**Kick-off memo: force feedback exoskeleton glove, left hand**

Operators who steer robot hands from a distance need to move them with their own hand and feel what the robot grips. We will build a left-hand exoskeleton glove for them, 200 a year.

**What it must do**
- Sense 21 axes, in steps of 0.1 degree or finer. Five are driven, one for each digit.
- Give 0.34 N m peak at each driven axis, and hold 0.1 N m on all five together.
- Follow a closing hand at 350 degrees a second.
- Driven travel: 100 degrees on the fingers, 85 on the thumb. Each finger also swings 18 degrees sideways. The thumb's base moves 30 degrees one way and 85 the other.
- Reach: 115 mm from the glove's bending axis nearest the knuckle to the fingertip joint, and 100 mm for the little finger.

**What it must fit**
- Adult hands of different sizes, with knuckles 20 mm apart.
- A 20 mm palm strap, a 14 mm wrist strap and 10 mm fingertip ties.
- One USB-C port: 5 V, 15 W. Data goes by that cable, or by 2.4 GHz radio over 5 m.

**Limits**
- Mass: 450 g at most.
- Housing on the back of the hand, without the thumb's mechanism: 110 mm wide, 105 mm long, 45 mm high.
- Used indoors in dry rooms, against a sweating hand.

**Cost and shop**
- Aim for 1,200 euros made cost per glove, with at most 10,000 euros for tooling over the whole product.
- We are a small robotics workshop. Two fitters build the gloves at a bench with hand tools, so a damaged digit should come off without stripping the rest.

**Design reasoning**

**What the hand leaves room for**

The 20 mm knuckle spacing is the hardest number in the brief. Hinges beside each finger joint would have to sit between fingers that touch, and would need lining up for every wearer. So I hold the hand only at its back and at the fingertips. Each finger gets a sideways swing, a driven root axis, a free "arch" joint and a free tip joint. That is four axes on each of four fingers and five on the thumb: 21.

The long root link puts its arch joint 96 mm from the root axis, and the outer link is 71 mm long. At the arch's open stop the tip joint stands 132 mm out. The little finger's shorter links reach 113 mm. The root links curve down over the finger.

With arch and tip free, the outer link can only push or pull along its own length. Its lever about the root is at most 96 mm, so 0.34 N m gives at least 0.34 / 0.096 = 3.5 N.

**Getting a motor into 20 mm**

Motors on the forearm with cables would free the hand, but sheath friction would mask small forces. A worm drive would be compact, but the wearer could not push it back. I choose a bought bus servo of 23 x 12 x 27.5 mm for each digit, with current control, a 12 bit encoder and a temperature reading.

Its output runs along its 27.5 mm side, so it cannot lie across a 20 mm pitch. I lay it lengthwise and turn the corner with mitre gears of ratio 1. A 2:1 reduction would add torque but halve the servo's 400 degrees a second to 200, below the 350 asked.

The servo stalls at 0.39 N m and holds 0.13. I allow an eighth for gears and bushes, which leaves 0.34 and 0.11 at the joint. The gears are module 0.5 with 20 teeth, in hardened steel. At stall they carry 390 / 4.1 = 95 N at the mean radius, about 260 MPa at the tooth root.

Such small gears need true centres. The drive's core and two shells are therefore milled from 6061-T6, with two 2 mm dowels locating both shells. The lever shaft runs in bronze bushes. A laser-cut 420 steel lever carries the root link, and its flank, or a heel on it, meets the ends of a slot in the core as a stop.

Each finger's drive is 14.5 mm thick, but its last 12.5 mm is only an 11.8 mm frame round the servo. Two neighbours can then spread 13 degrees: 36.5 sin 6.5° + 5.9 cos 6.5° = 10 mm, half the pitch. At full thickness to the rear they would touch before 9 degrees.

**Swinging on one post**

Each finger drive turns on a stepped 420 steel post in one bronze bush 8.6 mm long. Taking the smaller 3 mm diameter throughout, peak torque presses it with 6 x 340 / (3 x 8.6²) = 9 MPa. A wearer who pulls with 30 N against a finger's root stop loads it harder. The same sum gives about 55 MPa with the outer link folded back, and 6 x 30 x 104 / (3 x 8.6²) = 84 MPa with it opened out. The nylon root link is then a weak spot: just past its lever it sees about 30 x 78 / 56 = 42 MPa, close to the strength of printed PA12. Both are to be tested. So is the post's foot: about 30 x 110 / 6.1 = 540 MPa in bending, where its steel yields at 600, at a sharp corner. That corner needs a radius and a harder steel, and the lever must reach further into the nylon. A potentiometer under the drive reads a flat on the post. Two M2 screws clamp the post's foot and the nylon sill against an aluminium plate in the palm face. That spreads the clamping load, and two screws free a whole finger.

**The thumb's base**

The thumb bracket turns on a knuckle that leans 16.5 degrees. A potentiometer on that loaded pin would share its wear, so a coupler and a forked link carry the motion to a separate, lightly loaded sensor pin. A tension spring draws the bracket back to its rest position. The thumb drive hangs on a 35.5 mm arm that swings in the bracket, with a wave spring taking up side play.

**Nylon, because of tooling and mass**

The housing, links and thumb bracket make sixteen different plastic pieces. Sixteen moulds would far exceed 10,000 euros, and even that sum adds 50 euros to each of the first year's gloves. I print them in PA12 powder. Milled aluminium would need no moulds either, but weighs about 2.7 times as much, and an aluminium cover would screen the antenna. Printing also gives me the curved strap passages without extra pieces.

Printed faces are not bearing fits. I allow 0.25 mm round whatever lies in an unmachined pocket, and ream, broach or mill the seats that matter. The arch and tip joints run on stainless pins and aluminium caps in acetal discs and bushes. Pin and cap are screwed metal to metal, so no nylon is clamped. The other pins are turned from 303, the coupler is laser-cut aluminium, and the spring is 304 wire.

**Sensors, leads and power**

Sixteen bought hollow-shaft potentiometers and the five servo encoders cover the 21 axes. At 12 bits the steps are 333 / 4096 = 0.08 degree and 360 / 4096 = 0.09.

The main board fills the wrist half of the housing, behind the drives. Each digit has two keyed plugs. A linkage lead runs in grooves in the links, winds as a clock spring inside the arch hub, and lies folded on top of the finger's drive. A fist draws 18 mm from that fold, which can give 30. The thumb's leads cross its base in a free loop.

An electronic fuse holds the servo rail to 2.7 A, or 13.5 W. Logic takes another 0.15 A, so the total is 14.3 W.

Connectors, screws, dowels and cable sleeves are bought. The lever's gear is a mitre gear cut down to eight teeth so that it clears the shell screws. A gear maker has to make it to drawing, which works against the cost aim.

**Building and mending it**

The fitters build each finger on its post as a unit: core, lever, shaft, gears, servo, shells, then links. The thumb goes onto the base first, then the main board, the clamp plate and the four fingers. Plugs and cover come last. For service, three screws release the cover. Then I unplug the antenna and the finger, undo two screws from the palm side and lift it out.

**Check against the brief**

- 21 axes, five driven: met.
- Steps of 0.1 degree: 0.09 at worst by the sensors' bits alone; noise may exceed the 0.01 left, and must be measured. The gears add 0.04 mm of play at a 5 mm radius, about 0.5 degree on driven axes, and a smaller reversal there would go unread. So the controller always holds the teeth on one flank with a light opening torque; grip forces press on the same flank. A servo that is cut for heat loses this torque too, and its play returns until it has cooled. How much torque that takes against the servo's own friction is to be tested, and until then the driven axes count as missed.
- 0.34 N m peak: 0.39 x 7/8 = 0.34 at each axis, and at any two together. That leaves nothing over if gears and bushes take more than the eighth I allow: to be tested. Nor does it count the volts lost in cable, fuses and leads: under 4.98 V at the servo the peak is missed, so a stronger servo must be chosen. All five at once share 2.7 A and get 0.18 N m each, where the brief asks 0.1 of them together.
- 0.1 N m held on all five: 0.11 by the servo's rating; heating under the cover is to be tested. Up to 13.5 W can end as heat against the hand, so the controller reads each servo's temperature and cuts that servo's torque at 43 °C, the limit for long skin contact. Nearly all the heat starts in the servos, so the clamp plate and the thumb drive's shells should stay cooler than the warmest of them: to be tested. The cut comes sooner than one measured at the skin, and will shorten the hold: at 0.11 N m each servo makes 1.7 W, and a drive's 42 cm² sheds about 0.8 W at 20 degrees above the room. A long hold counts as missed until the drives get more cooling surface; the buyer must say how long it lasts.
- 350 degrees a second: the servo gives 400; to be tested under load.
- Driven travel: met, 115 degrees on the worst finger and 95 on the thumb. The index finger makes a full fist only once the thumb has moved aside.
- Finger swing: met at 20 degrees with the neighbours moved aside. An outer finger moving alone pushes its neighbour for the last 4.
- Thumb base: met, 36 and 95 degrees. I estimate 2 degrees of give at peak torque, to be tested.
- Reach: met, 132 mm and 113 mm.
- Housing: met, 95.6 wide, 91.4 long and about 40 high.
- Mass: met, 390 g specified. My piece-by-piece sum is nearer 405 g, still under 450.
- 5 V, 15 W over USB-C: 14.3 W, met only if the fuse's limit runs at most 5% high (2.85 / 2.7 A); a fuse that close must be chosen, or the limit set lower.
- Hands of different sizes: to be tested. The 20 mm knuckle spacing is met.
- Straps: met, with slots 21 and 15 mm long. The tie slots, and the window between them that the tie runs through, are 11 mm long, which gives a 10 mm tie the 1 mm that the straps have; at 10 mm it would have no side play. In the 15 mm wide tip link that leaves (15 - 11) / 2 = 2 mm of nylon on each side, to be tested.
- Data by cable, radio over 5 m, and resistance to sweat: to be tested. Nothing is sealed, so the main board needs a protective lacquer.
- Digit comes off alone: met for the fingers; to be tested for the thumb.
- Made cost: not costed; parts and hours must be priced before release. Printing, bought servos and shared finger parts serve it. Tooling: no moulds; jigs not costed.

There is no brake and no separate emergency stop. The slide switch, a controller reset or loss of data removes the torque. Whether that is stop enough is still to be asked of the buyer.

design.py (build123d, millimetres) builds the pieces and their assembly, and ends with product, the parts list, where each made piece names the folder of its shop programs. Its other words: bodies: what moves as one, the first standing still; joins: how the copies of a body hold; joints: a tree, each at 0 in the pose drawn; stops: copies that meet at the end of a range; loops: pins that close a linkage; couples: gears, screws, belts and cables; springs: their two ends; cables: drawn only; order: each copy with the way it comes from, and how far; show: about six seconds of the product at work; stands: false if it is held, hung or bolted down; mounted: what a wall, door or bench holds; yearly: how many are made in a year; spec: the ratings, loads, sizes and flows of such a product; drives: what moves each axis; tools: tool points with their payload. Part 1 of 3:

FILE: design.py
"""Five-finger force feedback exoskeleton glove, left hand: 21 sensed axes, five of them driven."""

import functools
import math
from typing import NamedTuple

from build123d import *


# ---- Housing. The palm face is y = 0, the back of the hand faces -y, the fingers point to +z.
# z, half width, height of the upright side, x and height of the shoulder, height of the crown
HOUSING_ROWS = [(-2, 34.4, 13, 32.2, 21.8, 30.9), (14, 37.3, 17.6, 34.2, 27.7, 35.8), (30, 39.9, 21.9, 35.6, 32.3, 38.7), (46, 42.1, 24.9, 36.7, 35.1, 39.7),
                (62, 43.8, 26.8, 37, 36.1, 39.7), (78, 44.9, 27.6, 36.8, 36, 39), (94, 45.2, 27.6, 36.4, 35, 37.6)]
WALL, FLOOR = 1.6, 2
PLAY = 0.25  # round whatever lies or moves in an unmachined nylon pocket
SPLIT = 23.2  # the seam between base and cover, above the palm face
LENGTH, WIDTH, COVER_LENGTH = 91.4, 95.6, 79
WRIST = 4.6  # the wrist face stands back under the cover's peak
COVER_CORNER = 72.6  # where the cover's front edge meets its sides
CHEEK_END, CHEEK_HEIGHT = 86.5, 12.5  # the low side walls beside the drives
LIP_HALF, LIP_HEIGHT = 36.5, 11
LIP_SLOPE = (1.6, 1.2)  # along z and down: the root links of a fist pass over this edge
EDGE_R = 1.2  # round the base's sides and along the cover's front
LUG_Z, LUG_HEIGHTS, LUG_SLOT, LUG_R = (57, 82.5), (1, 11.5), (21, 2.5), 2.5  # loops for a 20 mm palm strap
LUG_BAR, LUG_BAR_TOP, LUG_BAR_R = 2.8, 6, 1  # the strap comes up behind this bar in a passage as wide as its mouth
WRIST_SLOT_Z, WRIST_SLOT_HEIGHT, WRIST_SLOT = 19, 6.4, (15, 2.4)  # for a 14 mm wrist strap
DUCT_WALL, DUCT_TURN_X, DUCT_TURN_R = 1.2, 8, 10  # that strap crosses the floor in a closed duct, and leaves by the palm face short of the thumb's knuckle
SIDE_WINDOW = (-3.5, -17, -13.5)  # y and z, in the thumb base's frame, of the short slot beside the knuckle; no strap passes it
KNUCKLE_PAD, RIB_THICK, RIB_HEIGHT = (-13, 6.5), 2.4, 14  # a block behind the thumb's knuckle and a rib across the floor take its moment
VENT_D, VENT_PITCH, VENT_ROWS = 1.2, 4.55, ((8, 59.5), (7, 56.5), (6, 53.5))  # count, z at the middle
VENT_ARC = 43
COVER_TRIM, PEAK_R = ((32, 3), (40.2, 31)), 3  # x and z: the cover is cut back beside the thumb, and its peak is rounded there
COVER_PEGS = [(-31, WRIST + 0.3), (23, WRIST + 0.3)]
COVER_TABS = (50, 68)  # z of the tabs that centre the cover between the side walls

# ---- Digits. Each has its own frame: X forward, Y away from the skin, Z along its bending axes.
PITCH, ROOT_Z, ROOT_HEIGHT = 20, 80.5, 24.5
SWING, SPLAY = 10, 7  # a finger swings 10 degrees each way; the outer two about a line that leans outward
FIST, THUMB_TRAVEL = -37, 95
SIDE_STOPS = ((SPLAY + SWING, 4.5, 7.6), (SPLAY - SWING, -17, -10))  # swing, and where along an outer finger's drive the side wall meets it

# Drive, about the point where the swing axis crosses the root axis
FRONT, REAR, TOP, BOTTOM, NOSE_R = 7.5, -36.5, 7, -18, 5.5
CORE_HALF, CORE_REAR = 4.75, -7.8
SHELL_FRONT, SHELL_BAND, SHELL_REAR = 7.25, 8.4, 6.9  # half thicknesses
BAND_X, REAR_BEVEL = (-8.5, -9.65, -17.5, -19), 0.6  # foot and top of the two ramps of the thumb drive's raised band
TAIL_X, TAIL_HALF = -24, 5.9  # behind here a finger's shells are only a frame round the servo: neighbours spread 13 degrees, and the hand to both outer stops
SHELL_SCREWS, SHELL_HOLE = [(5.2, 0.4), (5.2, -4.6), (5.2, -9.6), (-4.8, -6.7)], 1.7
DOWELS, DOWEL_D, DOWEL_LENGTH = [(-4.9, -12.2), (5.3, -12.2)], 2, 12  # ISO 2338; they put both shells, and so the gears, in line with the core
DOWEL_SEAT, DOWEL_HOLE, DOWEL_DEPTHS = 2, 2.01, (1.5, 2)  # reamed in the core (the m6 pin's own size) and in a shell; how deep that is reamed and drilled
CORE_THREAD = (1.6, 0.35, 3.8)  # size, pitch and depth from each face
LEVER_STOPS, SLOT_R = (-38, 86.5), 11.25  # the slot's two flat ends stop a dead servo just outside its range; the radius is a keyseat cutter's
FOOT_ROOM, THUMB_NOSE_R = 0.4, 7  # a finger core's front is hollowed for the root link's foot in a fist, and the thumb core's nose is set back from that foot
ARM_FILLET, CORE_CHAMFER, CORE_WINDOW = 1.6, 3.5, (6, (0.2, -10))
CORE_GROOVE, CORE_LEAD_Y = 3.2, -15.6  # the thumb servo's lead is laid into a square groove in its core
ARM_RAMP = 0.9  # on the arm's end: it rides up onto the wave washer
LINER, LINER_X = (3.3, 2.2, 10), -2.5  # outside, bore and length of the slit sleeve that lines that groove
PAD_RELIEF = (-5.4, 0.8)  # end and depth of a step that keeps a finger's core off the swing sensor's solder joints
SWING_GRIP = (-17, BOTTOM - 0.9, 3.6)  # the sleeve that holds the swing sensor's lead under a drive
POCKET_R, POCKET_PLAY = 1.3, 0.05
LEAD_X, LEAD_GAP = -31.5, 1.4  # the servo's flat lead leaves by a gap between the shells
SERVO_FACE, SERVO_LENGTH, SERVO_WIDTH, SERVO_THICK, SERVO_AXIS = -8, 27.5, 23, 12, 6
SPLINE_D, SPLINE_LENGTH, SPLINE_TEETH = 3.9, 2.8, 20  # micro servo spline with an M2 screw
MODULE, TEETH, FACE_WIDTH, BACKLASH = 0.5, 20, 2.5, 0.04  # mitre gears: 260 MPa at the roots and 1200 on the flanks at stall
GEAR_FRONT, GEAR_BACK, GEAR_HUB_D = 3.55, 5.5, 6.5  # from the cones' apex
SECTOR, SECTOR_HUB_R, SECTOR_HUB_Z = (81, 225), 2.6, 4.6  # the lever's gear keeps the eight teeth that mesh, so that it passes the shells' screws
TRACK_R, TRACK, TRACK_DEPTH = (2.4, 5.6), (40, 313), 0.95  # what those teeth sweep, in the core and in a shell
HUB_ROOM_R, KEYHOLE_HALF = 3.6, 3.3  # room for the lever's hub, and the way to it from the core's rear
PINION_SEAT_D, PINION_SEAT_X = 11, -3.2  # the bore for the pinion and the bush that carries its hub, and its floor
SHAFT_D, SHAFT_FLAT, JOURNAL_D, SHAFT_HALF, COLLAR_D = 3, 1, 2, 6.6, 4.2
SHAFT_PRESS, SHAFT_FLOAT = 0.02, 0.03  # the lever is pressed onto the shaft, on its round and on its flat; its end float on each side
GEAR_SLIP, GEAR_GAP = 0.02, 0.15  # the hardened gear slips onto a thinner step of the shaft, and is bonded there this far from the lever
BUSH_D, BUSH_LENGTH, BUSH_LEAD_IN = 3.5, 2, 0.15
LEVER_THICK, LEVER_WIDTH, LEVER_HUB_R, LEVER_SLOT = 3.04, 4, 2.75, 3.4
LEVER_TAIL = 6  # a lever runs on past its second screw
THUMB_HEEL, HEEL_R = 25, 7.6  # angle and radius of the heel by which the thumb's lever meets its stop that much sooner
MIDDLE_STOP, MIDDLE_SET = 81, 0.4  # the middle and ring fingers' levers have a heel that stops them at this angle, short of the cover's edge, and carry their links this far forward
# Swing post: it runs in one long bronze bush, whose step rests on its shoulder. 30 N on a finger at its stop press the bush with 55 MPa
POST_D, POST_TIP_D, POST_FLOAT = 3.98, 2.98, 0.05
SWING_BUSH_D, SWING_BUSH_BORES, SWING_BUSH_Y = 6, (4.03, 3.03), (-14.8, -9.2, -6.2)  # its lower end, its step and its upper end; pressing closes it by 0.02
SWING_BUSH_PRESS = 0.04  # in a reamed seat: this fit holds the drive down on its post
SWING_SEAT_STEP, SWING_BUSH_NOSE = (5.85, 0.5), (5.7, 0.6)  # diameter and length of what the reamer leaves at the seat's floor, and of the bush's nose that passes it
SWING_BOARD_Y, POST_SCREW_WAY = -14.9, 4.6
POST_TURN = 90  # its flat faces sideways, so that a closing finger loads the post's round
# Two screws, fore and aft, clamp the sill between each post's foot and a plate in the palm face, with 6 MPa on the nylon
FOOT_D, FOOT_HEIGHT, FOOT_Y, FOOT_SCREWS = 15, 2.6, -20.9, (-5, 5)
SILL_HEIGHT, SILL_START = 4.5, 70
CLAMP_PLATE, CLAMP_R = (70, 16, 1.9), 3
FOOT_SCREW, FOOT_SCREW_HOLE, COUNTERSINK = (2, 6, 4.48), 2.2, 4.6  # ISO 10642: size, length, head

# Hubs. Cap and pin are screwed end to end into one axle, which runs in a disc on one side of the sensor and in a bush on the other.
HUB_R, HUB_BLEND_R = 9.5, 3
LINK_HALF, LINK_FACE, LINK_ROUND = 4, 1, 2.5  # a root link lies from -4 to 1, its strip from 1 to 4
OUTER_Z = (1.4, 7.8)  # an outer link holds disc, sensor and bush in its thickness; the ledge, floor and seat that carry them are milled
PIN_D, PIN_HEAD_D, PIN_HEAD, PIN_SLOT = 3.95, 6, 0.8, (0.8, 0.45)
PIN_FLAT = 1.55  # on every pin and post that turns a potentiometer: it is just tight in the plastic rotor
PIN_END_Z, PIN_ROUND_Z, END_PLAY = -2.4, 5.1, 0.1  # the play is on each side of the outer link
LEAD_IN = 0.3  # chamfer at the mouth of a bore
BORE_D, ROTOR_FLAT = 4, 1.52  # a pin's bore, and the flat in a potentiometer's
KEY_TURN = 90  # of the flat in a root link: it keeps the wiper in the middle of its track
HUB_BUSH_D, HUB_BUSH_Z, HUB_FLANGE = 5.5, (5.65, 7.5), (7, 0.5)  # the pin's head keeps the bush's flange on its seat
CAP_D, CAP_THICK, CAP_HOLE = 9.2, 0.8, 2.2
STEM_D, STEM_FLAT, CAP_JOURNAL_D, CAP_KEY = 6.5, 2.75, 5.47, (3.97, 1.56)  # the cap's stem is keyed in the link, and the pin in the stem
DISC_D, DISC_THICK, DISC_BORE = 17, 1, 5.5  # it also shuts the sensor's pocket
DISC_GAP, DISC_GAP_R, LEAD_NOTCH, LEAD_NOTCH_X = 64, 6, 2.4, 6.6  # an arch disc's gap for the stop lug (half its angle), and its notch for the lead
NYLON_PRESS = 0.04  # of what is pressed into a link
FLANGE_Z, PIN_HEAD_Z, DISC_Z = HUB_BUSH_Z[1] - HUB_FLANGE[1], HUB_BUSH_Z[1] + END_PLAY, OUTER_Z[0] + DISC_THICK
CAP_SEAT_Z, SHOULDER_Z = CAP_THICK - LINK_HALF, OUTER_Z[0] - END_PLAY
STOP_ANGLE, STOP_AT, STOP_HEIGHT = 40, 135, 2.6  # stop lug and its groove in the arch hub
# In a root link's hub the lead lies on edge as a clock spring, which the arch winds up by a sixth of a turn: it bends nowhere under R 5, and its strands by 0.1 %
SLACK_R, SPIRAL_R, SPIRAL_PITCH, SPIRAL_Z = (4.4, 8.7), (5.9, 8.25), 1.2, -0.2  # the pocket; the lead where it passes the stop lug, and at its outer end
TAB = [(-8.6, 3.2), (-13.2, 0), (-10.8, -8), (-5.5, -7)]
GROOVE, GROOVE_Z = 1.6, (-1.3, 3)  # a root link's wire way
BELLY_GROOVE, BELLY_GROOVE_Z, BELLY_END_X = 2.2, (2.6, 4.6), 7.2  # an outer link's is open along its inner edge: depth, sides, and where it enters the hubs
BELLY_TABS, BELLY_TAB, BELLY_SLIT = (-0.55, 0, 0.55), (2, 0.7, 0.8), 1.4  # three tabs keep the lead in: length, thickness, gap; it is laid in by a slit at each end
TONGUE = (30.5, 34.5)  # locates the strip
LEAD_SLEEVE, LEAD_SLEEVE_AT = (1.8, 1.1, 4), 25  # outside, bore, length; the groove squeezes it onto the lead
TIE_SLOT, HUB_LUG = (5.5, 2.2), (28, 72)
# Tip link
TIP_R, SADDLE_R, SADDLE_THICK, SADDLE_SEAT, SADDLE_Z = 7.5, 14, 2.2, 17.2, 1.1
SADDLE_WIDTH = 19.6  # 0.4 clear of its neighbour
SADDLE_SLOT, TIP_WINDOW_X = (11, 2), (11.5, 14.1)  # for a 10 mm tie
TIP_LUG = [(-5, 5.5), (-9.4, 4), (-9.4, -4), (-5, -5.5)]
# Sensor: a hollow-shaft potentiometer with a 4 mm D bore, on a board of its own
POT_R, POT_BACK, POT_THICK, ROTOR_D = 5.3, 4.4, 2.1, 6
SENSOR_R, SENSOR_TAIL, SENSOR_THICK, SENSOR_HOLE = 6, 7.8, 0.8, 4.6
HUB_BOARD_Z = DISC_Z + 0.3 + POT_THICK + SENSOR_THICK  # in a hub the board lies on the pocket's floor, and the wires come in beside the potentiometer
JOINT_RELIEF = (5.5, 3.8, 0.9)  # start, half width and depth of the room for the wires' solder joints behind a board
SENSOR_DEPTH = PLAY + SENSOR_THICK + POT_THICK + 0.15  # of the flexion sensor's pocket
POT_LEADS, WIRE_PADS, WIRE_PAD_X, WIRE_HOLE = (-3.6, -1.2, 1.2), (-2.7, -0.9, 0.9, 2.7), 6.65, 0.6


class Linkage(NamedTuple):
    start: tuple  # x, y and heading of the root link's centre line
    runs: tuple  # its stretches: a length, or a radius and an angle (to the left)
    depth: float
    foot: float  # along the centre line: the middle of its round end,
    screws: tuple  # its two screws,
    slot: float  # its tie slot,
    strip_gap: float  # and how far before the hub its strip ends
    groove: float  # offset of the wire groove
    span: float  # outer link: between its hubs,
    arch: tuple  # height of its inner and outer edge, radius of the outer
    bend: tuple  # its angle to the root link's X axis at the two stops
    tip: tuple  # the tip link's angle at its two stops


LONG = Linkage((0, 0, 0), (36, (44, -106)), 7, 13, (12, 16), 91, 14, 0, 71, (5.6, 12.5, 54), (-170.5, -112), (-143, 112.2))
MIDDLE = LONG._replace(start=(0, -MIDDLE_SET, 0))  # the long links, as the middle levers carry them
LITTLE = Linkage((0, 0, 0), (36, (29.5, -93.5)), 7, 13, (12, 16), 58.5, 14, 0, 63, (5.6, 12.2, 45), (-149.5, -93), (-146.8, 110.5))
THUMB = Linkage((2, 3.7, 90), ((15, 88), 38.5), 7.5, 8.7, (7, 10.6), 26.3, 16.5, -2.05, 56, (4, 10.1, 60), (40, 113), (-146, 111.5))
BLEND_R = 18  # between an outer link's back and its hubs

# ---- Thumb base: a four-bar whose axes lean 16.5 degrees. Its frame has the bracket's pivot as origin.
THUMB_LEAN, THUMB_PIVOT = 16.5, (25.5, -2.5, 33)
FLEXION, FLEXION_TRAVEL = 22.5, 33  # the bracket's angle at its stop, and the travel of the forked link, which turns the sensor
ABDUCTION, ABDUCTION_STOPS = -14, (-90, 5)
RECESS_X, RECESS_STEP, RECESS_Z = (-2.8, -5), -14.5, 46
FORK_PIVOT, FORK_LENGTH, FORK_HALF, FORK_GAP, FORK_R = (0, -13), 24.7, 4.5, 2.7, 4.5
FORK_BRIDGE = [(-1, -4), (-1, -8.6), (9.5, -8.6), (12.5, -4)]
COUPLER_PIN, COUPLER_LENGTH, COUPLER_R, COUPLER_THICK = (22.7, 4.7), 15.1, 4, 4.76
KNUCKLE_R, KNUCKLE_HALF, SENSOR_LUG_R, SENSOR_LUG_HALF = 4.2, 4.75, 7.1, 2.45
OUTRIGGER_R, OUTRIGGER_Z = 5, (FORK_HALF + PLAY, 7.5)  # a second lug, beyond the forked link, for its pin's second bush
TOOTH, TOOTH_R = (20, 52), 6.5  # stops the bracket both ways
BRACKET_HALF, BRACKET_GAP, LID_THICK = 8.5, 5, 2
BLOCK_X, BLOCK_Y = (3, 25.5), (9.5, 41.5)
EAR, EAR_R, EAR_HOLE, EAR_GAP, EAR_FLOOR = (32, 4.5), 5.3, 5.5, 3, 2
ARM_AT, ARM_THICK, ARM_LENGTH = (18.4, 32.4), 5, 35.5
ARM_SLOT = (ARM_AT[0] - ARM_THICK / 2 - 0.2, ARM_AT[0] + ARM_THICK / 2 + 0.05)
WAVE_WASHER = (7.7, 6.1, 2)  # outside, bore, fitted height; it takes up the arm's side play with 11 N, at 880 MPa; grease keeps it in its recess until the arm is in
WAVE_SEAT_X = ARM_AT[0] - ARM_THICK / 2 - WAVE_WASHER[2]
ARM_PRESS = 0.03  # the arm is pressed onto its pin, on the round and on the flat
ARM_KEY = (PIN_D - ARM_PRESS, PIN_FLAT - ARM_PRESS / 2)
BLOCK_POCKETS, BLOCK_POCKET = (14.2, 23), (7.2, 5.8, 3)
ARM_SENSOR_X, CHANNEL_X, CHANNEL_DEPTH = 9.4, (5.9, 11.1), 2
BUNDLE_SLEEVE, BUNDLE_WALL, BUNDLE_Y = (5.3, 2, 5), 0.35, (3, 39)  # slit sleeves, flattened by the lid: one grips the leads, one lines the channel's mouth
ARM_PIN_X, ARM_JOURNAL_D = (3.9, 25.8), 2.94
LID_SCREWS, LID_HOLE, LID_PILOT = [(13.1, 0.5), (13.1, 22.5)], 2.1, 1.35
SPRING_D, SPRING_WIRE, SPRING_COILS, SPRING_Z, SPRING_ANCHOR = 4.5, 0.5, 26, -11, (-1, -6.5)
SPRING_EYE = (2.6, 1.6, 1.2)  # height of the base's eye, its hole, and the bar that the hook goes round
SLEEVE_D, SLEEVE_NECK, SLEEVE_BORE, SLEEVE_LENGTH = 6.2, 3.3, 2.1, 7.6  # the hook is 3.5 inside
KNUCKLE_PIN_Z, KNUCKLE_HEAD_D = (-7.3, 10.6), 5  # its head lies sunk in the bracket
CENTRE_HOLE = 1.6  # for the tailstock
CLIP_D, CLIP_THICK, CLIP_GROOVE_D, CLIP_GROOVE_Z = 7, 0.6, 3.2, (8.75, 9.45)  # E-clip DIN 6799
LEAD_SLOT = (-13.5, -3.5, 7.8, 11.6)  # y and z of the thumb leads' way into the base; their plugs pass it
RECESS_END = LEAD_SLOT[3] + WALL  # the recess's wall runs on one thickness past that slot

# ---- Main board, seen from the back of the hand: X as the product's, Y toward the fingers
BOARD_X, BOARD_LENGTH, BOARD_THICK, BOARD_HEIGHT, BOARD_START = (-30, 21), 32.6, 1.2, 19.2, 6.4
BOARD_SCREWS, BOARD_CLAMP = [(-27, 8.7), (10, 3.3), (-8.5, 23.3)], (17.6, 23.6)
# The cover's screws: place, height of the boss's face
COVER_SCREWS = [((9.5, 2.45), SPLIT, SPLIT - 2.5), ((-34, 30), SPLIT, SPLIT - 2.5), ((BOARD_CLAMP[0], BOARD_START + BOARD_CLAMP[1]), BOARD_HEIGHT + BOARD_THICK, BOARD_HEIGHT - 2)]
SOCKET_WAYS = {"Digit": 7, "Servo": 3, "Sensor": 4}  # no plug fits a socket of another kind
SOCKETS = {("index", "Digit"): (12.5, 29.3, 0), ("middle", "Digit"): (0.5, 29.3, 0), ("ring", "Digit"): (-11.5, 29.3, 0), ("little", "Digit"): (-23.5, 29.3, 0), ("thumb", "Digit"): (17.5, 13.9, -90),
           ("index", "Servo"): (5.4, 23.8, 0), ("middle", "Servo"): (-1.8, 23.8, 0), ("ring", "Servo"): (-15.5, 23.8, 0), ("little", "Servo"): (-23.5, 23.8, 0), ("thumb", "Servo"): (11.8, 14.7, -90),
           ("flexion", "Sensor"): (11.8, 22.4, -90)}
RADIO, RADIO_JACK = (-17.2, 14.4), (-22.2, 18.6)  # the controller module and its antenna connector
ANTENNA, ANTENNA_AT, ANTENNA_HEIGHT = (15.4, 6.4, 0.2), (-3, 17), 32.8  # stuck on a flat inside the cover, 12 above the board's copper
LAMP_X, BUTTON_X, USB_X, SWITCH_X = 17, 2.5, -8, -21.5
USB_SHELL, USB_Y, USB_TONGUE = (8.94, 3.26, 7.35), 2.1, (5.6, 0.6)  # USB Type-C receptacle, on a tongue of the board
LAMP_Y, LAMP_UP, BUTTON_Y, BUTTON_UP, SWITCH_Y, SWITCH_UP = 3.6, 2, 2.2, 2.3, 2.3, 2.2
SWITCH_PINS, SWITCH_LEGS, SWITCH_TRAVEL = (-2, 0, 2), (-4.1, 4.1), 2
PLUG_TOP = 6.3
# Leads: diameter of a wire, and where the wires lie, in diameters
SERVO_LEAD = (0.7, ((-1, 0), (0, 0), (1, 0)))
SENSOR_LEAD = (0.45, ((-0.5, -0.3), (0.5, -0.3), (0, 0.57)))
LINKAGE_LEAD = (0.45, ((-0.5, -0.5), (-0.5, 0.5), (0.5, -0.5), (0.5, 0.5)))
COAX = (0.81, ((0, 0),))
BEND_R, LEAD_Z, RISER_Z = 4, 2.2, 41.6  # widest bend, place in a root link, and where they rise behind the drives
# A finger's linkage lead lies folded on top of its drive and rolls on R 4. A fist draws 18 out of the fold, which can give 30
FOLD_X, FOLD_LANES, FOLD_GRIP_X, FOLD_Y = (-32, -12), (5.2, -2.9, -5.9), -22, TOP + LEAD_SLEEVE[0] / 2
THUMB_GRIP, THUMB_BOW = (FRONT + LEAD_SLEEVE[0] / 2, -9, 0), 6  # the sleeve on the thumb core's front, and the lead's bow above it
LOOP_X, LOOP_Y = 1.5, 48.5  # in the bracket's frame: the thumb drive's leads cross the abduction axis in a free loop out to here

FINGERS = {"index": (1.5 * PITCH, 6.5, 82.7, -169.3, -56, 83), "middle": (0.5 * PITCH, 0, 80.5, -167.8, -56, 80.5),
           "ring": (-0.5 * PITCH, 0, 80.5, -167.8, -56, 80.5), "little": (-1.5 * PITCH, 2.3, 73, -135.8, -23, 81)}
THUMB_POSE = (-16.5, 44, -3, 2)
LINKAGES = {"index": LONG, "middle": MIDDLE, "ring": MIDDLE, "little": LITTLE, "thumb": THUMB}

ADD, CUT, KEEP = Mode.ADD, Mode.SUBTRACT, Mode.INTERSECT
BACK = Plane.XZ  # x and z as the product's, heights above the palm face
THUMB_BASE = Rot(0, THUMB_LEAN, 0) * Pos(*THUMB_PIVOT)


# ---------------------------------------------------------------- sketches

def polar(radius, angle, about=(0, 0)):
    return about[0] + radius * math.cos(math.radians(angle)), about[1] + radius * math.sin(math.radians(angle))


def bearing_of(a, b):
    return math.degrees(math.atan2(b[1] - a[1], b[0] - a[0]))


def meet(a, from_a, b, from_b):
    """The point at these distances from a and b, left of the line from a to b."""
    apart = math.dist(a, b)
    return polar(from_a, bearing_of(a, b) + math.degrees(math.acos((from_a**2 + apart**2 - from_b**2) / (2 * from_a * apart))), a)


def disc(radius, at=(0, 0)):
    with BuildSketch() as sketch, Locations(at):
        Circle(radius)
    return sketch.sketch


def plate(x0, x1, y0, y1, radius=0):
    with BuildSketch() as sketch, Locations(((x0 + x1) / 2, (y0 + y1) / 2)):
        RectangleRounded(abs(x1 - x0), abs(y1 - y0), radius) if radius else Rectangle(abs(x1 - x0), abs(y1 - y0))
    return sketch.sketch


def oblong(a, b, width):
    with BuildSketch() as sketch, Locations(((a[0] + b[0]) / 2, (a[1] + b[1]) / 2)):
        SlotCenterToCenter(math.dist(a, b), width, rotation=bearing_of(a, b))
    return sketch.sketch


def figure(*steps):
    """A closed outline: each step is the next corner, or a point on an arc and that arc's end."""
    with BuildSketch() as sketch:
        with BuildLine():
            here = steps[0]
            for step in (*steps[1:], steps[0]):
                if isinstance(step[0], tuple):
                    ThreePointArc(here, *step)
                    here = step[1]
                elif math.dist(here, step) > 1e-6:
                    Line(here, step)
                    here = step
        make_face()
    return sketch.sketch


def sector(inner, outer, start, end):
    middle = (start + end) / 2
    return figure(polar(inner, start), polar(outer, start), (polar(outer, middle), polar(outer, end)), polar(inner, end), (polar(inner, middle), polar(inner, start)))


def flatted(diameter, flat):
    """A circle with a flat on +X, that far from its centre."""
    half = math.sqrt(diameter**2 / 4 - flat**2)
    return figure((flat, -half), (flat, half), ((-diameter / 2, 0), (flat, -half)))


def nosed(radius, tail):
    """Round toward -X and square toward +X: the outline of a sensor and of its board."""
    return figure((0, -radius), (tail, -radius), (tail, radius), (0, radius), ((-radius, 0), (0, -radius)))


def sensor_outline(play=0):
    """A sensor's board, or its pocket: it lies within a hub's disc."""
    return nosed(SENSOR_R + play, SENSOR_TAIL + play) & disc(DISC_D / 2 - PLAY + play)


def layer(sketch, start, end, mode=ADD, plane=Plane.XY):
    """Extrudes a sketch between two heights above a plane."""
    return extrude(plane.offset(start).location * sketch, end - start, dir=plane.z_dir, mode=mode)


def turned(*profile, mode=ADD, at=Location()):
    """Revolves a profile of (radius, z) about Z."""
    return revolve(at * Plane.XZ.location * figure(*profile), Axis.Z.located(at), mode=mode)


def tapped(size, pitch, depth, face, way):
    """A blind tapped hole along Z, countersunk, with its drilled run-out and the drill's point."""
    core, drilled = (size - pitch) / 2, drilled_depth(depth, pitch)
    steps = [(0, 0), (size / 2 + 0.1, 0), (size / 2, 0.1), (size / 2, depth), (core, depth), (core, drilled), (0, drilled + 0.6 * core)]
    turned(*[(r, face + way * z) for r, z in steps], mode=CUT)


def drilled_depth(thread_depth, pitch):
    return thread_depth + 2 * pitch


def mouth(diameter, face, way, at=Location(), size=LEAD_IN):
    """The lead-in chamfer of a bore along Z."""
    turned((0, face), (diameter / 2 + size, face), (diameter / 2, face + way * size), (0, face + way * size), mode=CUT, at=at)


# ---------------------------------------------------------------- housing

@functools.cache
def housing(inset=0.0):
    """The skin of base and cover together, or the room that lies that far inside it."""
    sections = []
    for z, half, side, shoulder_x, shoulder, crown in HOUSING_ROWS:
        slope = 2 * math.atan((crown - shoulder) / shoulder_x)
        half, shoulder_x, shoulder, crown = half - inset, shoulder_x - inset * math.sin(slope), shoulder - inset * math.cos(slope), crown - inset
        knee = shoulder - (half - shoulder_x) * math.tan(slope)
        with BuildSketch(Plane.XY.offset(z)) as section:
            with BuildLine():
                Polyline((-half, -side), (-half, 2), (half, 2), (half, -side))
                Bezier((half, -side), (half, -knee), (shoulder_x, -shoulder))
                ThreePointArc((shoulder_x, -shoulder), (0, -crown), (-shoulder_x, -shoulder))
                Bezier((-shoulder_x, -shoulder), (-half, -knee), (-half, -side))
            make_face()
        sections.append(section.sketch.face().outer_wire())
    return Solid.make_loft(sections)


def half_width(z):
    a, b = next((a, b) for a, b in zip(HOUSING_ROWS, HOUSING_ROWS[1:]) if z <= b[0])
    return a[1] + (b[1] - a[1]) * (z - a[0]) / (b[0] - a[0])


def sole(inset, wrist, *top):
    """The side outline (y, z): flat on the hand, lifting toward the wrist."""
    return figure((-inset, top[-1][1]), (-inset, 30), ((-inset - 0.6, 21), (-inset - 2.4, 12 + inset / 4)), ((-5 - inset * 0.7, 6.7 + inset * 0.7), (-9.8 - inset / 4, wrist)), *top)


def leaning(x, z):
    """A point of the thumb base's frame, as the product's x and z."""
    point = (THUMB_BASE * Pos(x, 0, z)).position
    return point.X, point.Z


@functools.cache
def tub():
    """The base before it is hollowed."""
    with BuildPart() as part:
        add(housing())
        layer(sole(0, WRIST, (-SPLIT, WRIST), (-SPLIT, COVER_CORNER), (-CHEEK_HEIGHT - 6, COVER_CORNER), (polar(6, -45, (-CHEEK_HEIGHT - 6, COVER_CORNER + 6)), (-CHEEK_HEIGHT, COVER_CORNER + 6)),
                   (-CHEEK_HEIGHT, CHEEK_END - 5), (polar(5, 135, (5 - CHEEK_HEIGHT, CHEEK_END - 5)), (5 - CHEEK_HEIGHT, CHEEK_END)), (0, CHEEK_END)), -WIDTH, WIDTH, KEEP, Plane.YZ)
        sides = [edge for edge in part.edges() if abs(edge.center().X) > LIP_HALF / 2]
        fillet([edge for edge in sides if edge.center().Y > -CHEEK_HEIGHT / 2 or edge.length < CHEEK_HEIGHT], EDGE_R)
        side = half_width(CHEEK_END) - EDGE_R
        layer(figure((side, CHEEK_END), (LIP_HALF, CHEEK_END + 2), (-LIP_HALF, CHEEK_END + 2), (-side, CHEEK_END)), 0, FLOOR, ADD, BACK)
    return part.part


def lip_face(x):
    """The front lip's inner face. The two middle drives' corners meet it at both ends of their swing; the outer two clear it."""
    reach = FRONT * math.cos(math.radians(SWING)) + SHELL_FRONT * math.sin(math.radians(SWING))
    if abs(x) < 1.2 * PITCH:
        return x, ROOT_Z + reach
    return x, ROOT_Z + (reach + PLAY - (abs(x) - 1.5 * PITCH) * math.sin(math.radians(SPLAY))) / math.cos(math.radians(SPLAY))


def side_stop(side, swing, start, end):
    """A block from the side wall to the flank of an outer finger's drive."""
    flank = polar(SHELL_FRONT, -swing, (1.5 * PITCH, ROOT_Z))
    a, b = (polar(distance, 90 - swing, flank) for distance in (start, end))
    return figure(*[(side * x, z) for x, z in (a, (WIDTH / 2, a[1]), (WIDTH / 2, b[1]), b)])


def strap_passage(side):
    """Across a palm lug (x, y): up from the palm behind the bar, and out over it."""
    gap, corner = LUG_SLOT[1], (WIDTH / 2 - LUG_BAR + LUG_BAR_R, LUG_BAR_R - LUG_BAR_TOP)
    with BuildSketch() as sketch:
        add([Pos(*corner) * sector(LUG_BAR_R, LUG_BAR_R + gap, 180, 270), plate(corner[0], WIDTH, -LUG_BAR_TOP - gap, -LUG_BAR_TOP), plate(WIDTH / 2 - LUG_BAR - gap, WIDTH / 2 - LUG_BAR, corner[1], 1)])
    return Rot(0, 90 - 90 * side, 0) * sketch.sketch


def wrist_duct():
    """The wrist strap's way, from inside the little finger's wall to the palm face."""
    length, width = WRIST_SLOT
    with BuildSketch() as sketch:
        add(plate(WALL - half_width(WRIST_SLOT_Z - length / 2), DUCT_TURN_X, -WRIST_SLOT_HEIGHT - width / 2, -WRIST_SLOT_HEIGHT + width / 2))
        add(Pos(DUCT_TURN_X, DUCT_TURN_R - WRIST_SLOT_HEIGHT) * sector(DUCT_TURN_R - width / 2, DUCT_TURN_R + width / 2, -90, 0))
    return sketch.sketch


def foot_screws():
    return [(x, ROOT_Z + offset) for x, *_ in FINGERS.values() for offset in FOOT_SCREWS]


def clamp_outline(play=0):
    wide, long, _ = CLAMP_PLATE
    return plate(-wide / 2 - play, wide / 2 + play, ROOT_Z - long / 2 - play, ROOT_Z + long / 2 + play, CLAMP_R + play)


def make_clamp_plate():
    """Its face z = 0 lies toward the hand."""
    with BuildPart() as part:
        layer(clamp_outline(), 0, CLAMP_PLATE[2])
        for at in foot_screws():
            layer(disc(FOOT_SCREW_HOLE / 2, at), 0, CLAMP_PLATE[2], CUT)
            mouth(FOOT_SCREW_HOLE, 0, 1, Pos(*at), (COUNTERSINK - FOOT_SCREW_HOLE) / 2)
    return part.part


def make_base():
    shallow, deep = RECESS_X
    duct = WRIST_SLOT_Z - WRIST_SLOT[0] / 2, WRIST_SLOT_Z + WRIST_SLOT[0] / 2
    board_top, lean = BOARD_HEIGHT + BOARD_THICK, Plane(THUMB_BASE)
    with BuildPart() as recess_wall:
        add(tub())
        layer(figure(leaning(shallow - WALL, -30), leaning(5, -30), leaning(5, RECESS_END), leaning(deep - WALL, RECESS_END), leaning(deep - WALL, RECESS_STEP - WALL), leaning(shallow - WALL, RECESS_STEP - WALL)), -1, SPLIT + 1, KEEP, BACK)
    with BuildPart() as posts:
        for (at, *_), top in zip(COVER_SCREWS[1:], (SPLIT, BOARD_HEIGHT)):
            layer(disc(3.8, at), 0, top, ADD, BACK)
        for x, y in BOARD_SCREWS:
            layer(disc(2.6, (x, BOARD_START + y)), 0, BOARD_HEIGHT, ADD, BACK)
        layer(plate(-WIDTH / 2, WIDTH / 2, SILL_START, CHEEK_END), 1, SILL_HEIGHT, ADD, BACK)  # sill for the swing posts
        layer(sole(1, WRIST + 1, (-SPLIT - 1, WRIST + 1), (-SPLIT - 1, LENGTH + 1)), 1 - half_width(ROOT_Z), half_width(ROOT_Z) - 1, KEEP, Plane.YZ)
    with BuildPart() as bracing:
        roof, (post, *_), middle = WRIST_SLOT_HEIGHT + WRIST_SLOT[1] / 2 + DUCT_WALL, COVER_SCREWS[2], (BOARD_SCREWS[2][0], BOARD_START + BOARD_SCREWS[2][1])
        layer(plate(-WIDTH, WIDTH, duct[0] - DUCT_WALL, duct[1] + DUCT_WALL), 0, roof, ADD, BACK)
        layer(figure(leaning(KNUCKLE_PAD[0], 0), leaning(deep, 0), leaning(deep, KNUCKLE_PAD[1]), leaning(KNUCKLE_PAD[0], KNUCKLE_PAD[1])), 0, roof, ADD, BACK)
        for start in (leaning(deep, KNUCKLE_HALF - RIB_THICK / 2), middle):
            layer(oblong(start, post, RIB_THICK), 0, RIB_HEIGHT, ADD, BACK)
        layer(sole(1, WRIST + 1, (-SPLIT, WRIST + 1), (-SPLIT, LENGTH + 1)), -WIDTH, WIDTH, KEEP, Plane.YZ)
        add(housing(WALL / 2), mode=KEEP)
    with BuildPart() as lugs:
        for side in (1, -1):
            inner = side * (WIDTH / 2 - LUG_BAR - LUG_SLOT[1] - 1.4)
            layer(plate(inner, side * WIDTH / 2, *LUG_Z, 0.9), *LUG_HEIGHTS, ADD, BACK)
        layer(plate(-LUG_HEIGHTS[1], LUG_R, *LUG_Z, LUG_R), -WIDTH, WIDTH, KEEP, Plane.YZ)
    with BuildPart() as blocks:
        for side in (1, -1):
            for stop in SIDE_STOPS:
                layer(side_stop(side, *stop), 1, LIP_HEIGHT, ADD, BACK)
        add(housing(WALL / 2), mode=KEEP)
        layer(plate(-WIDTH, WIDTH, CHEEK_END - 2, LENGTH), LIP_HEIGHT - 1.5, SPLIT, CUT, BACK)
    with BuildPart() as room:
        add(housing(WALL))
        layer(sole(FLOOR, WRIST + WALL, (-SPLIT - 1, WRIST + WALL), (-SPLIT - 1, LENGTH + 1)), -WIDTH, WIDTH, KEEP, Plane.YZ)
    with BuildPart() as gable:
        add(housing(WALL + 0.2))
        layer(plate(-WIDTH, leaning(shallow, -21)[0] - 0.5, WRIST, WRIST + WALL), SPLIT - 1, 2 * SPLIT, KEEP, BACK)
    with BuildPart() as part:
        add(tub())
        add(room.part, mode=CUT)
        add([recess_wall.part, posts.part, bracing.part, blocks.part, gable.part, lugs.part])
        corner = leaning(deep - WALL, RECESS_END)
        layer(figure(leaning(shallow, -30), (WIDTH, 0), (WIDTH, RECESS_Z), (corner[0], RECESS_Z), corner, leaning(deep, RECESS_END), leaning(deep, RECESS_STEP), leaning(shallow, RECESS_STEP)), -1, SPLIT + 1, CUT, BACK)
        # Front lip
        ends = [(-LIP_HALF, LENGTH - 0.8), ((0, LENGTH), (LIP_HALF, LENGTH - 0.8))]
        layer(figure(*ends, (LIP_HALF, CHEEK_END - 1), (-LIP_HALF, CHEEK_END - 1)), 0, SILL_HEIGHT, ADD, BACK)
        layer(figure(*ends, *[lip_face(x) for x in (LIP_HALF, 25, 22.5, -22.5, -25, -LIP_HALF)]), SILL_HEIGHT, LIP_HEIGHT, ADD, BACK)
        run, drop = LIP_SLOPE
        layer(figure((-LIP_HEIGHT, LENGTH - run), (drop - LIP_HEIGHT, LENGTH), (-LIP_HEIGHT, LENGTH)), -LIP_HALF, LIP_HALF, CUT, Plane.YZ)
        # Seats of the swing posts, and of their clamp plate in the palm face
        layer(clamp_outline(PLAY), 0, CLAMP_PLATE[2], CUT, BACK)
        for x, *_ in FINGERS.values():
            layer(disc(FOOT_D / 2 + PLAY, (x, ROOT_Z)), ROOT_HEIGHT + FOOT_Y, SILL_HEIGHT, CUT, BACK)
            mouth(FOOT_D + 2 * PLAY, SILL_HEIGHT, -1, BACK.location * Pos(x, ROOT_Z))
        for at in foot_screws():
            layer(disc(FOOT_SCREW[0] / 2 + PLAY, at), 0, SILL_HEIGHT, CUT, BACK)
        # The straps' ways
        for side in (1, -1):
            layer(strap_passage(side), (sum(LUG_Z) - LUG_SLOT[0]) / 2, (sum(LUG_Z) + LUG_SLOT[0]) / 2, CUT)
        mouth_ends = [(-WRIST_SLOT_HEIGHT, z) for z in (duct[0] + WRIST_SLOT[1] / 2, duct[1] - WRIST_SLOT[1] / 2)]
        layer(oblong(*mouth_ends, WRIST_SLOT[1]), -WIDTH, -30, CUT, Plane.YZ)
        layer(wrist_duct(), *duct, CUT)
        # Thumb knuckle with its stop tooth, the lug that holds the flexion sensor, and its outrigger
        layer(disc(KNUCKLE_R), -KNUCKLE_HALF, KNUCKLE_HALF, ADD, lean)
        layer(plate(deep - 1, 0, -KNUCKLE_R, -THUMB_PIVOT[1] - 0.5), -KNUCKLE_HALF, KNUCKLE_HALF, ADD, lean)
        layer(sector(KNUCKLE_R - 1, TOOTH_R, *TOOTH), -KNUCKLE_HALF, KNUCKLE_HALF, ADD, lean)
        layer(disc(BORE_D / 2), -KNUCKLE_HALF, KNUCKLE_HALF, CUT, lean)
        mouth(BORE_D, -KNUCKLE_HALF, 1, THUMB_BASE)
        seat = Pos(*FORK_PIVOT) * Rot(0, 0, 180)
        layer(seat * nosed(SENSOR_LUG_R, SENSOR_TAIL + 1.4), -SENSOR_LUG_HALF, SENSOR_LUG_HALF, ADD, lean)
        ledge = PLAY + SENSOR_THICK - SENSOR_LUG_HALF
        layer(seat * nosed(SENSOR_R + PLAY, SENSOR_TAIL + PLAY), -SENSOR_LUG_HALF, ledge, CUT, lean)
        layer(seat * nosed(POT_R + PLAY, SENSOR_TAIL + PLAY), ledge, SENSOR_DEPTH - SENSOR_LUG_HALF, CUT, lean)
        layer(seat * plate(0, SENSOR_TAIL + 2, -SENSOR_R - PLAY, SENSOR_R + PLAY), -SENSOR_LUG_HALF - 4, -SENSOR_LUG_HALF, CUT, lean)  # the sensor's way in
        layer(seat * plate(SENSOR_TAIL - 1, SENSOR_TAIL + 2, -2, 2), -SENSOR_LUG_HALF, 0.7, CUT, lean)
        layer(seat * nosed(OUTRIGGER_R, 1 - deep), *OUTRIGGER_Z, ADD, lean)
        layer(seat * disc(HUB_BUSH_D / 2), 0, OUTRIGGER_Z[1], CUT, lean)
        layer(seat * disc(HUB_FLANGE[0] / 2 + PLAY), FORK_BUSH_Z - HUB_FLANGE[1], OUTRIGGER_Z[1], CUT, lean)
        eye = SPRING_ANCHOR[1] - SPRING_EYE[0] / 2, SPRING_ANCHOR[1] + SPRING_EYE[0] / 2
        layer(plate(deep - 1, SPRING_ANCHOR[0], *eye), RECESS_STEP - 1, SPRING_Z + 2, ADD, lean)  # the spring's eye
        layer(disc(SPRING_EYE[1] / 2, (SPRING_ANCHOR[0] - SPRING_EYE[2] - SPRING_EYE[1] / 2, -SPRING_Z)), *eye, CUT, Plane(THUMB_BASE * Rot(-90, 0, 0)))
        for slot, end in ((oblong(*[(SIDE_WINDOW[0], z) for z in SIDE_WINDOW[1:]], WRIST_SLOT[1]), 0), (plate(*LEAD_SLOT, 1), deep)):
            layer(slot, deep - WALL - 1, end, CUT, Plane(THUMB_BASE * Plane.YZ.location))
        # Screws of cover and board
        at, face, seat = COVER_SCREWS[0]
        layer(oblong(at, (at[0], WRIST - 1), 5), seat, face, ADD, BACK)
        layer(disc(2.7, at), face, 2 * SPLIT, CUT, BACK)
        layer(disc(1.2, at), seat, face, CUT, BACK)
        for at, face, seat in COVER_SCREWS[1:]:
            layer(disc(1.2, at), 0, face, CUT, BACK)
            layer(disc(2.4, at), -1, seat, CUT, BACK)
        for at in COVER_PEGS:
            layer(disc(2.2, at), SPLIT - 2.2, 2 * SPLIT, CUT, BACK)
        for x, y in BOARD_SCREWS:
            layer(disc(0.8, (x, BOARD_START + y)), BOARD_HEIGHT - 6.5, BOARD_HEIGHT, CUT, BACK)
        # Light, pairing button, USB-C socket, power switch
        layer(plate(USB_X - USB_TONGUE[0] - 2, USB_X + USB_TONGUE[0] + 2, -board_top - 0.2, 0.2 - BOARD_HEIGHT), BOARD_START - USB_TONGUE[1] - 0.2, BOARD_START, CUT)
        half_usb, usb_y = (USB_SHELL[0] - USB_SHELL[1]) / 2, -board_top - USB_SHELL[1] / 2
        for opening in (disc(1.7, (LAMP_X, -board_top - LAMP_UP)), disc(1.9, (BUTTON_X, -board_top - BUTTON_UP)), oblong((USB_X - half_usb, usb_y), (USB_X + half_usb, usb_y), USB_SHELL[1] + 0.4),
                        plate(SWITCH_X - 4.5, SWITCH_X + 4.5, -board_top - SWITCH_UP - 1.3, -board_top - SWITCH_UP + 1.3, 0.4)):
            layer(opening, WRIST - 1, WRIST + WALL + 0.1, CUT)
    return part.part


def vents():
    return [polar(VENT_ARC, 90 + math.degrees((k - (count - 1) / 2) * VENT_PITCH / VENT_ARC), (0, z - VENT_ARC)) for count, z in VENT_ROWS for k in range(count)]

def make_cover():
    front, back = half_width(COVER_CORNER) + 0.3, half_width(WRIST)
    with BuildSketch() as outline:
        add(figure((-back, WRIST), ((0, 0), (back, WRIST)), (WIDTH, WRIST), (WIDTH, COVER_CORNER), (front, COVER_CORNER), ((0, COVER_LENGTH), (-front, COVER_CORNER)), (-WIDTH, COVER_CORNER), (-WIDTH, WRIST)))
        add(figure((COVER_TRIM[0][0], 0), *COVER_TRIM, (WIDTH, COVER_TRIM[1][1]), (WIDTH, 0)), mode=CUT)
        fillet(outline.vertices().sort_by_distance(COVER_TRIM[0])[0], PEAK_R)
    plan = outline.sketch
    with BuildPart() as bosses:
        for at, face, _ in COVER_SCREWS:
            layer(disc(2.5, at), face, 2 * SPLIT, ADD, BACK)
        at = COVER_SCREWS[1][0]
        layer(oblong(at, (-WIDTH, at[1]), 5), SPLIT + 0.3, 2 * SPLIT, ADD, BACK)
        for at in COVER_PEGS:
            layer(disc(2, at), SPLIT - 2, 2 * SPLIT, ADD, BACK)
        for z in COVER_TABS:
            for side in (1, -1):
                inside = half_width(z - 2) - WALL - PLAY
                if side < 0 or z > COVER_TABS[0]:
                    layer(plate(side * (inside - 1), side * inside, z - 2, z + 2), SPLIT - 1.5, SPLIT + 1, ADD, BACK)
                    layer(plate(side * (inside - 1), side * WIDTH, z - 2, z + 2), SPLIT + 0.3, 2 * SPLIT, ADD, BACK)
        layer(Pos(*ANTENNA_AT) * plate(-ANTENNA[0] / 2 - 1, ANTENNA[0] / 2 + 1, -ANTENNA[1] / 2 - 0.5, ANTENNA[1] / 2 + 0.5, 1), ANTENNA_HEIGHT, 2 * SPLIT, ADD, BACK)
        add(housing(WALL / 2), mode=KEEP)
        layer(plan, 0, 2 * SPLIT, KEEP, BACK)
    with BuildPart() as part:
        add(housing())
        layer(plan, SPLIT, 2 * SPLIT, KEEP, BACK)
        fillet([edge for edge in part.edges() if edge.center().Z > COVER_CORNER - 1 and edge.center().Y < -SPLIT - 1], EDGE_R)
        add(housing(WALL), mode=CUT)
        layer(figure((-SPLIT + 1, 42), (-SPLIT, 42), (-28, 34), (-26, 17), (-SPLIT, 8), (-SPLIT + 1, 8)), 29, WIDTH, CUT, Plane.YZ)  # clears the thumb's forked link
        add(bosses.part)
        for at, face, _ in COVER_SCREWS:
            layer(disc(0.9, at), face, face + 6.2, CUT, BACK)
        layer(Sketch([disc(VENT_D / 2, at).face() for at in vents()]), SPLIT + 10, 2 * SPLIT, CUT, BACK)
    return part.part


# ---------------------------------------------------------------- drive

def drive_outline(rear, nose=NOSE_R):
    return figure((rear, BOTTOM), (FRONT, BOTTOM), (FRONT, TOP - nose), (polar(nose, 45, (FRONT - nose, TOP - nose)), (FRONT - nose, TOP)), (rear, TOP))


def gear_track():
    """The room for the lever gear's teeth, and behind it for the pinion and its bush."""
    inner, outer = TRACK_R
    with BuildSketch() as sketch:
        add([sector(inner, outer, *TRACK), *[disc((outer - inner) / 2, polar((inner + outer) / 2, end)) for end in TRACK], plate(RIM_END, -(inner + outer) / 2, -KEYHOLE_HALF, KEYHOLE_HALF)])
    return sketch.sketch


SERVO_POCKET = (SERVO_FACE - SERVO_LENGTH - POCKET_PLAY, SERVO_AXIS - SERVO_WIDTH - POCKET_PLAY, SERVO_AXIS + POCKET_PLAY, SERVO_THICK / 2 + POCKET_PLAY)  # rear, bottom, top, floor
RELIEF = (4.6, SWING_BOARD_Y + 0.3, SENSOR_R + PLAY)  # front, top and floor of the shells' room for the swing sensor
RIM_END = CORE_REAR - 0.2
# x and half thickness along a shell's outside
FINGER_FLANK = ((FRONT, SHELL_FRONT), (TAIL_X, SHELL_FRONT), (TAIL_X, TAIL_HALF), (REAR, TAIL_HALF))
THUMB_FLANK = ((FRONT, SHELL_FRONT), *zip(BAND_X, (SHELL_FRONT, SHELL_BAND, SHELL_BAND, SHELL_REAR)), (REAR + REAR_BEVEL, SHELL_REAR), (REAR, SHELL_REAR - REAR_BEVEL))


@functools.cache
def outer_shell(flank):
    """The half of a drive's case on the outer link's side; its joint face is z = 0."""
    rear, bottom, top, floor = SERVO_POCKET
    with BuildPart() as part:
        layer(drive_outline(REAR), 0, SHELL_BAND)
        layer(figure((FRONT, CORE_HALF), *flank, (REAR, 0), (RIM_END, 0), (RIM_END, CORE_HALF)), -TOP, -BOTTOM, KEEP, Plane.XZ)
        layer(plate(rear, RIM_END + POCKET_R, bottom, top, POCKET_R), 0, floor, CUT)
        layer(plate(RIM_END, RELIEF[0], BOTTOM - 2 * POCKET_R, RELIEF[1], POCKET_R), 0, RELIEF[2], CUT)
        layer(plate(LEAD_X - 2, RIM_END, BOTTOM, bottom), 0, LEAD_GAP, CUT)
        layer(gear_track(), CORE_HALF, CORE_HALF + TRACK_DEPTH, CUT)
        layer(disc(BUSH_D / 2), CORE_HALF, CORE_HALF + BUSH_LENGTH, CUT)
        mouth(BUSH_D, CORE_HALF, 1, size=BUSH_LEAD_IN)
        for at in DOWELS:
            for diameter, depth in zip((DOWEL_HOLE, DOWEL_D - 0.1), DOWEL_DEPTHS):
                layer(disc(diameter / 2, at), CORE_HALF, CORE_HALF + depth, CUT)
            mouth(DOWEL_HOLE, CORE_HALF, 1, Pos(*at), BUSH_LEAD_IN)
        for at in SHELL_SCREWS:
            layer(disc(SHELL_HOLE / 2, at), 0, SHELL_BAND, CUT)
    return part.part


def inner_shell(flank):
    with BuildPart() as part:
        add(mirror(outer_shell(flank), Plane.XY, mode=Mode.PRIVATE))
    return part.part


def make_outer_shell():
    return outer_shell(FINGER_FLANK)


def make_inner_shell():
    return inner_shell(FINGER_FLANK)


def make_thumb_outer_shell():
    return outer_shell(THUMB_FLANK)


def make_thumb_inner_shell():
    return inner_shell(THUMB_FLANK)


# The keyseat cutter's centre: it runs in along one of the lever's stops to this corner, and out along the other
SLOT_CENTRE = polar((SLOT_R - LEVER_WIDTH / 2) / math.sin(math.radians((LEVER_STOPS[1] - LEVER_STOPS[0]) / 2)), sum(LEVER_STOPS) / 2)
SLOT_ENDS = [polar(SLOT_R, stop, SLOT_CENTRE) for stop in LEVER_STOPS]
UPRIGHT = Plane((0, 0, 0), x_dir=(1, 0, 0), z_dir=(0, 1, 0))  # in a drive's frame, z along the swing axis


def gear_case(outline):
    """What the cores of finger and thumb share: the room for the gears, the pinion bush's seat, the lever's slot, and the shells' dowels and threads."""
    size, pitch, depth = CORE_THREAD
    layer(outline, -CORE_HALF, CORE_HALF)
    for room in (gear_track(), disc(HUB_ROOM_R)):
        layer(room, -CORE_HALF, CORE_HALF, CUT)
    layer(disc(PINION_SEAT_D / 2), CORE_REAR, PINION_SEAT_X, CUT, Plane.YZ)
    for end in SLOT_ENDS:
        layer(oblong(SLOT_CENTRE, end, 2 * SLOT_R), -LEVER_SLOT / 2, LEVER_SLOT / 2, CUT)
    for at in DOWELS:
        layer(disc(DOWEL_SEAT / 2, at), -CORE_HALF, CORE_HALF, CUT)
        mouth(DOWEL_SEAT, CORE_HALF, -1, Pos(*at), BUSH_LEAD_IN)
    for at in SHELL_SCREWS:
        layer(disc((size - pitch) / 2, at), -CORE_HALF, CORE_HALF, CUT)
        for side in (1, -1):
            layer(disc(size / 2, at), *sorted((side * CORE_HALF, side * (CORE_HALF - depth))), CUT)


def finger_core_outline():
    with BuildSketch() as sketch:
        add(drive_outline(CORE_REAR))
        add(disc(LONG.depth / 2 + FOOT_ROOM, polar(LONG.foot, LEVER_STOPS[0])), mode=CUT)
    return sketch.sketch


def make_finger_core():
    with BuildPart() as part:
        gear_case(finger_core_outline())
        layer(plate(CORE_REAR, SENSOR_R + PLAY, BOTTOM, SWING_BOARD_Y), -CORE_HALF, CORE_HALF, CUT)
        layer(plate(CORE_REAR, PAD_RELIEF[0], BOTTOM, SWING_BOARD_Y + PAD_RELIEF[1]), -CORE_HALF, CORE_HALF, CUT)
        layer(disc(SWING_SEAT_STEP[0] / 2), SWING_BOARD_Y, SWING_BUSH_Y[2], CUT, UPRIGHT)
        layer(disc(SWING_BUSH_D / 2), SWING_BOARD_Y, SWING_BUSH_Y[2] - SWING_SEAT_STEP[1], CUT, UPRIGHT)
        mouth(SWING_BUSH_D, SWING_BOARD_Y, 1, UPRIGHT.location)
        layer(disc(POST_SCREW_WAY / 2), SWING_BUSH_Y[2], 0, CUT, UPRIGHT)
    return part.part


def thumb_core_outline():
    half = ARM_THICK / 2
    with BuildSketch() as sketch:
        add([drive_outline(CORE_REAR, THUMB_NOSE_R), plate(-half, half, -ARM_LENGTH - CORE_HALF, BOTTOM)])
        fillet([v for v in sketch.vertices() if abs(v.Y - BOTTOM) < 0.01 and abs(v.X) < ARM_THICK], ARM_FILLET)
        add(figure((CORE_REAR, BOTTOM), (CORE_REAR + CORE_CHAMFER, BOTTOM), (CORE_REAR, BOTTOM + CORE_CHAMFER)), mode=CUT)
    return sketch.sketch


def make_thumb_core():
    """Its arm swings in the thumb bracket. The pin's flat faces the arm's end, which keeps the wiper off its track's gap."""
    end = Pos(-ARM_LENGTH, 0) * Rot(0, 0, 180)
    face = Plane.YZ.offset(ARM_THICK / 2).location * end
    with BuildPart() as ramp:
        turned((CORE_HALF - ARM_RAMP, 0), (CORE_HALF + 0.3, 0), (CORE_HALF + 0.3, -ARM_RAMP - 0.3), at=face)
        layer(end * plate(0, 2 * CORE_HALF, -2 * CORE_HALF, 2 * CORE_HALF), 0, ARM_THICK, KEEP, Plane.YZ)
        for side in (1, -1):
            turned((0, 0), (ARM_RAMP + 0.3, 0), (0, -ARM_RAMP - 0.3), at=face * Pos(0, side * (CORE_HALF + 0.3)))
    with BuildPart() as part:
        gear_case(thumb_core_outline())
        layer(disc(CORE_WINDOW[0] / 2, CORE_WINDOW[1]), -CORE_HALF, CORE_HALF, CUT)
        layer(end * (plate(0, 2 * CORE_HALF, -2 * CORE_HALF, 2 * CORE_HALF) - disc(CORE_HALF)), -ARM_THICK, ARM_THICK, CUT, Plane.YZ)
        add(ramp.part, mode=CUT)
        layer(plate(CORE_REAR, FRONT, CORE_LEAD_Y - CORE_GROOVE / 2, CORE_LEAD_Y + CORE_GROOVE / 2), CORE_HALF - CORE_GROOVE, CORE_HALF, CUT)
        layer(end * flatted(*ARM_KEY), -ARM_THICK / 2, ARM_THICK / 2, CUT, Plane.YZ)
        turned((0, 0), (BORE_D / 2 + LEAD_IN, 0), (0, -BORE_D / 2 - LEAD_IN), mode=CUT, at=face)
    return part.part


def make_servo_case():
    """Its output is the Z axis, its face z = 0, and its long side lies toward -Y."""
    with BuildPart() as part:
        layer(plate(SERVO_AXIS - SERVO_WIDTH, SERVO_AXIS, -SERVO_LENGTH, 0, 1.5), -SERVO_THICK / 2, SERVO_THICK / 2, ADD, Plane.YZ)
        layer(disc(SPLINE_D / 2 + 0.05), -3, 0, CUT)
    return part.part


def spline(diameter):
    with BuildSketch() as sketch:
        Polygon(*[polar(diameter / 2 - 0.2 * (k % 2), k * 180 / SPLINE_TEETH) for k in range(2 * SPLINE_TEETH)], align=None)
    return sketch.sketch


def make_servo_output():
    with BuildPart() as part:
        layer(disc(SPLINE_D / 2), -2.95, 0.15)
        layer(spline(SPLINE_D), 0.15, SPLINE_LENGTH)
        layer(disc(1), -1.5, SPLINE_LENGTH, CUT)
    return part.part


@functools.cache
def mitre_teeth():
    """Spherical involute teeth about +Z, the cone's apex at the origin, a tooth on +X."""
    cone, distance = math.pi / 4, MODULE * TEETH / math.sqrt(2)
    base = math.asin(math.sin(cone) * math.cos(math.radians(20)))
    root, tip = cone - math.atan(1.25 * MODULE / distance), cone + math.atan(MODULE / distance)

    def involute(angle):
        return math.acos(math.cos(angle) / math.cos(base)) / math.sin(base) - math.acos(math.tan(base) / math.tan(angle)) if angle > base else 0

    def flank(angle, tooth, side, z):
        half = math.pi / 2 / TEETH - BACKLASH / 2 / (MODULE * TEETH) + involute(cone) - involute(angle)
        return polar(z * math.tan(angle), 360 * tooth / TEETH + side * math.degrees(half))

    def section(z):
        steps = []
        for k in range(TEETH):
            steps += [flank(root, k, -1, z), flank(base, k, -1, z), (flank(cone, k, -1, z), flank(tip, k, -1, z)), flank(tip, k, 1, z), (flank(cone, k, 1, z), flank(base, k, 1, z)), flank(root, k, 1, z)]
        return Pos(0, 0, z) * figure(*steps)

    toe, heel, low = (distance - FACE_WIDTH) * math.sqrt(2), distance * math.sqrt(2), GEAR_FRONT - 1
    with BuildPart() as part:
        loft([section(low - 0.5), section(GEAR_BACK + 0.5)], ruled=True)
        turned((0, GEAR_FRONT), (toe - GEAR_FRONT, GEAR_FRONT), (toe - low, low), (heel - low, low), (heel - GEAR_BACK, GEAR_BACK), (0, GEAR_BACK), mode=KEEP)
    return part.part


def make_lever_gear():
    """Its hub stands just clear of the lever; its back is recessed for the shell's boss."""
    with BuildPart() as part:
        add(mitre_teeth())
        layer(sector(SHAFT_D / 2 + 0.5, 2 * GEAR_BACK, *SECTOR), 0, GEAR_BACK + 1, KEEP)
        layer(disc(SECTOR_HUB_R), SECTOR_HUB_Z, GEAR_BACK, CUT)
        layer(disc(SECTOR_HUB_R), LEVER_THICK / 2 + GEAR_GAP, SECTOR_HUB_Z)
        layer(flatted(SHAFT_D, SHAFT_FLAT), 0, GEAR_BACK, CUT)
    return part.part


def make_servo_gear():
    seat = -SERVO_FACE - SPLINE_LENGTH
    with BuildPart() as part:
        add(mitre_teeth())
        layer(disc(GEAR_HUB_D / 2), GEAR_BACK, -SERVO_FACE - 0.3)
        layer(spline(SPLINE_D + 0.02), seat, -SERVO_FACE, CUT)
        layer(disc(1.1), 0, seat, CUT)
        layer(disc(2.05), 0, seat - 0.6, CUT)
    return part.part


SHAFT_TURNED = (JOURNAL_D - 0.02, SHAFT_D + SHAFT_PRESS, SHAFT_FLAT + SHAFT_PRESS / 2)  # journals with their play, shank and flat
GEAR_SEAT = (SHAFT_D - GEAR_SLIP, SHAFT_FLAT - GEAR_SLIP / 2)  # diameter and flat
SHAFT_SHOULDER = CORE_HALF - SHAFT_FLOAT
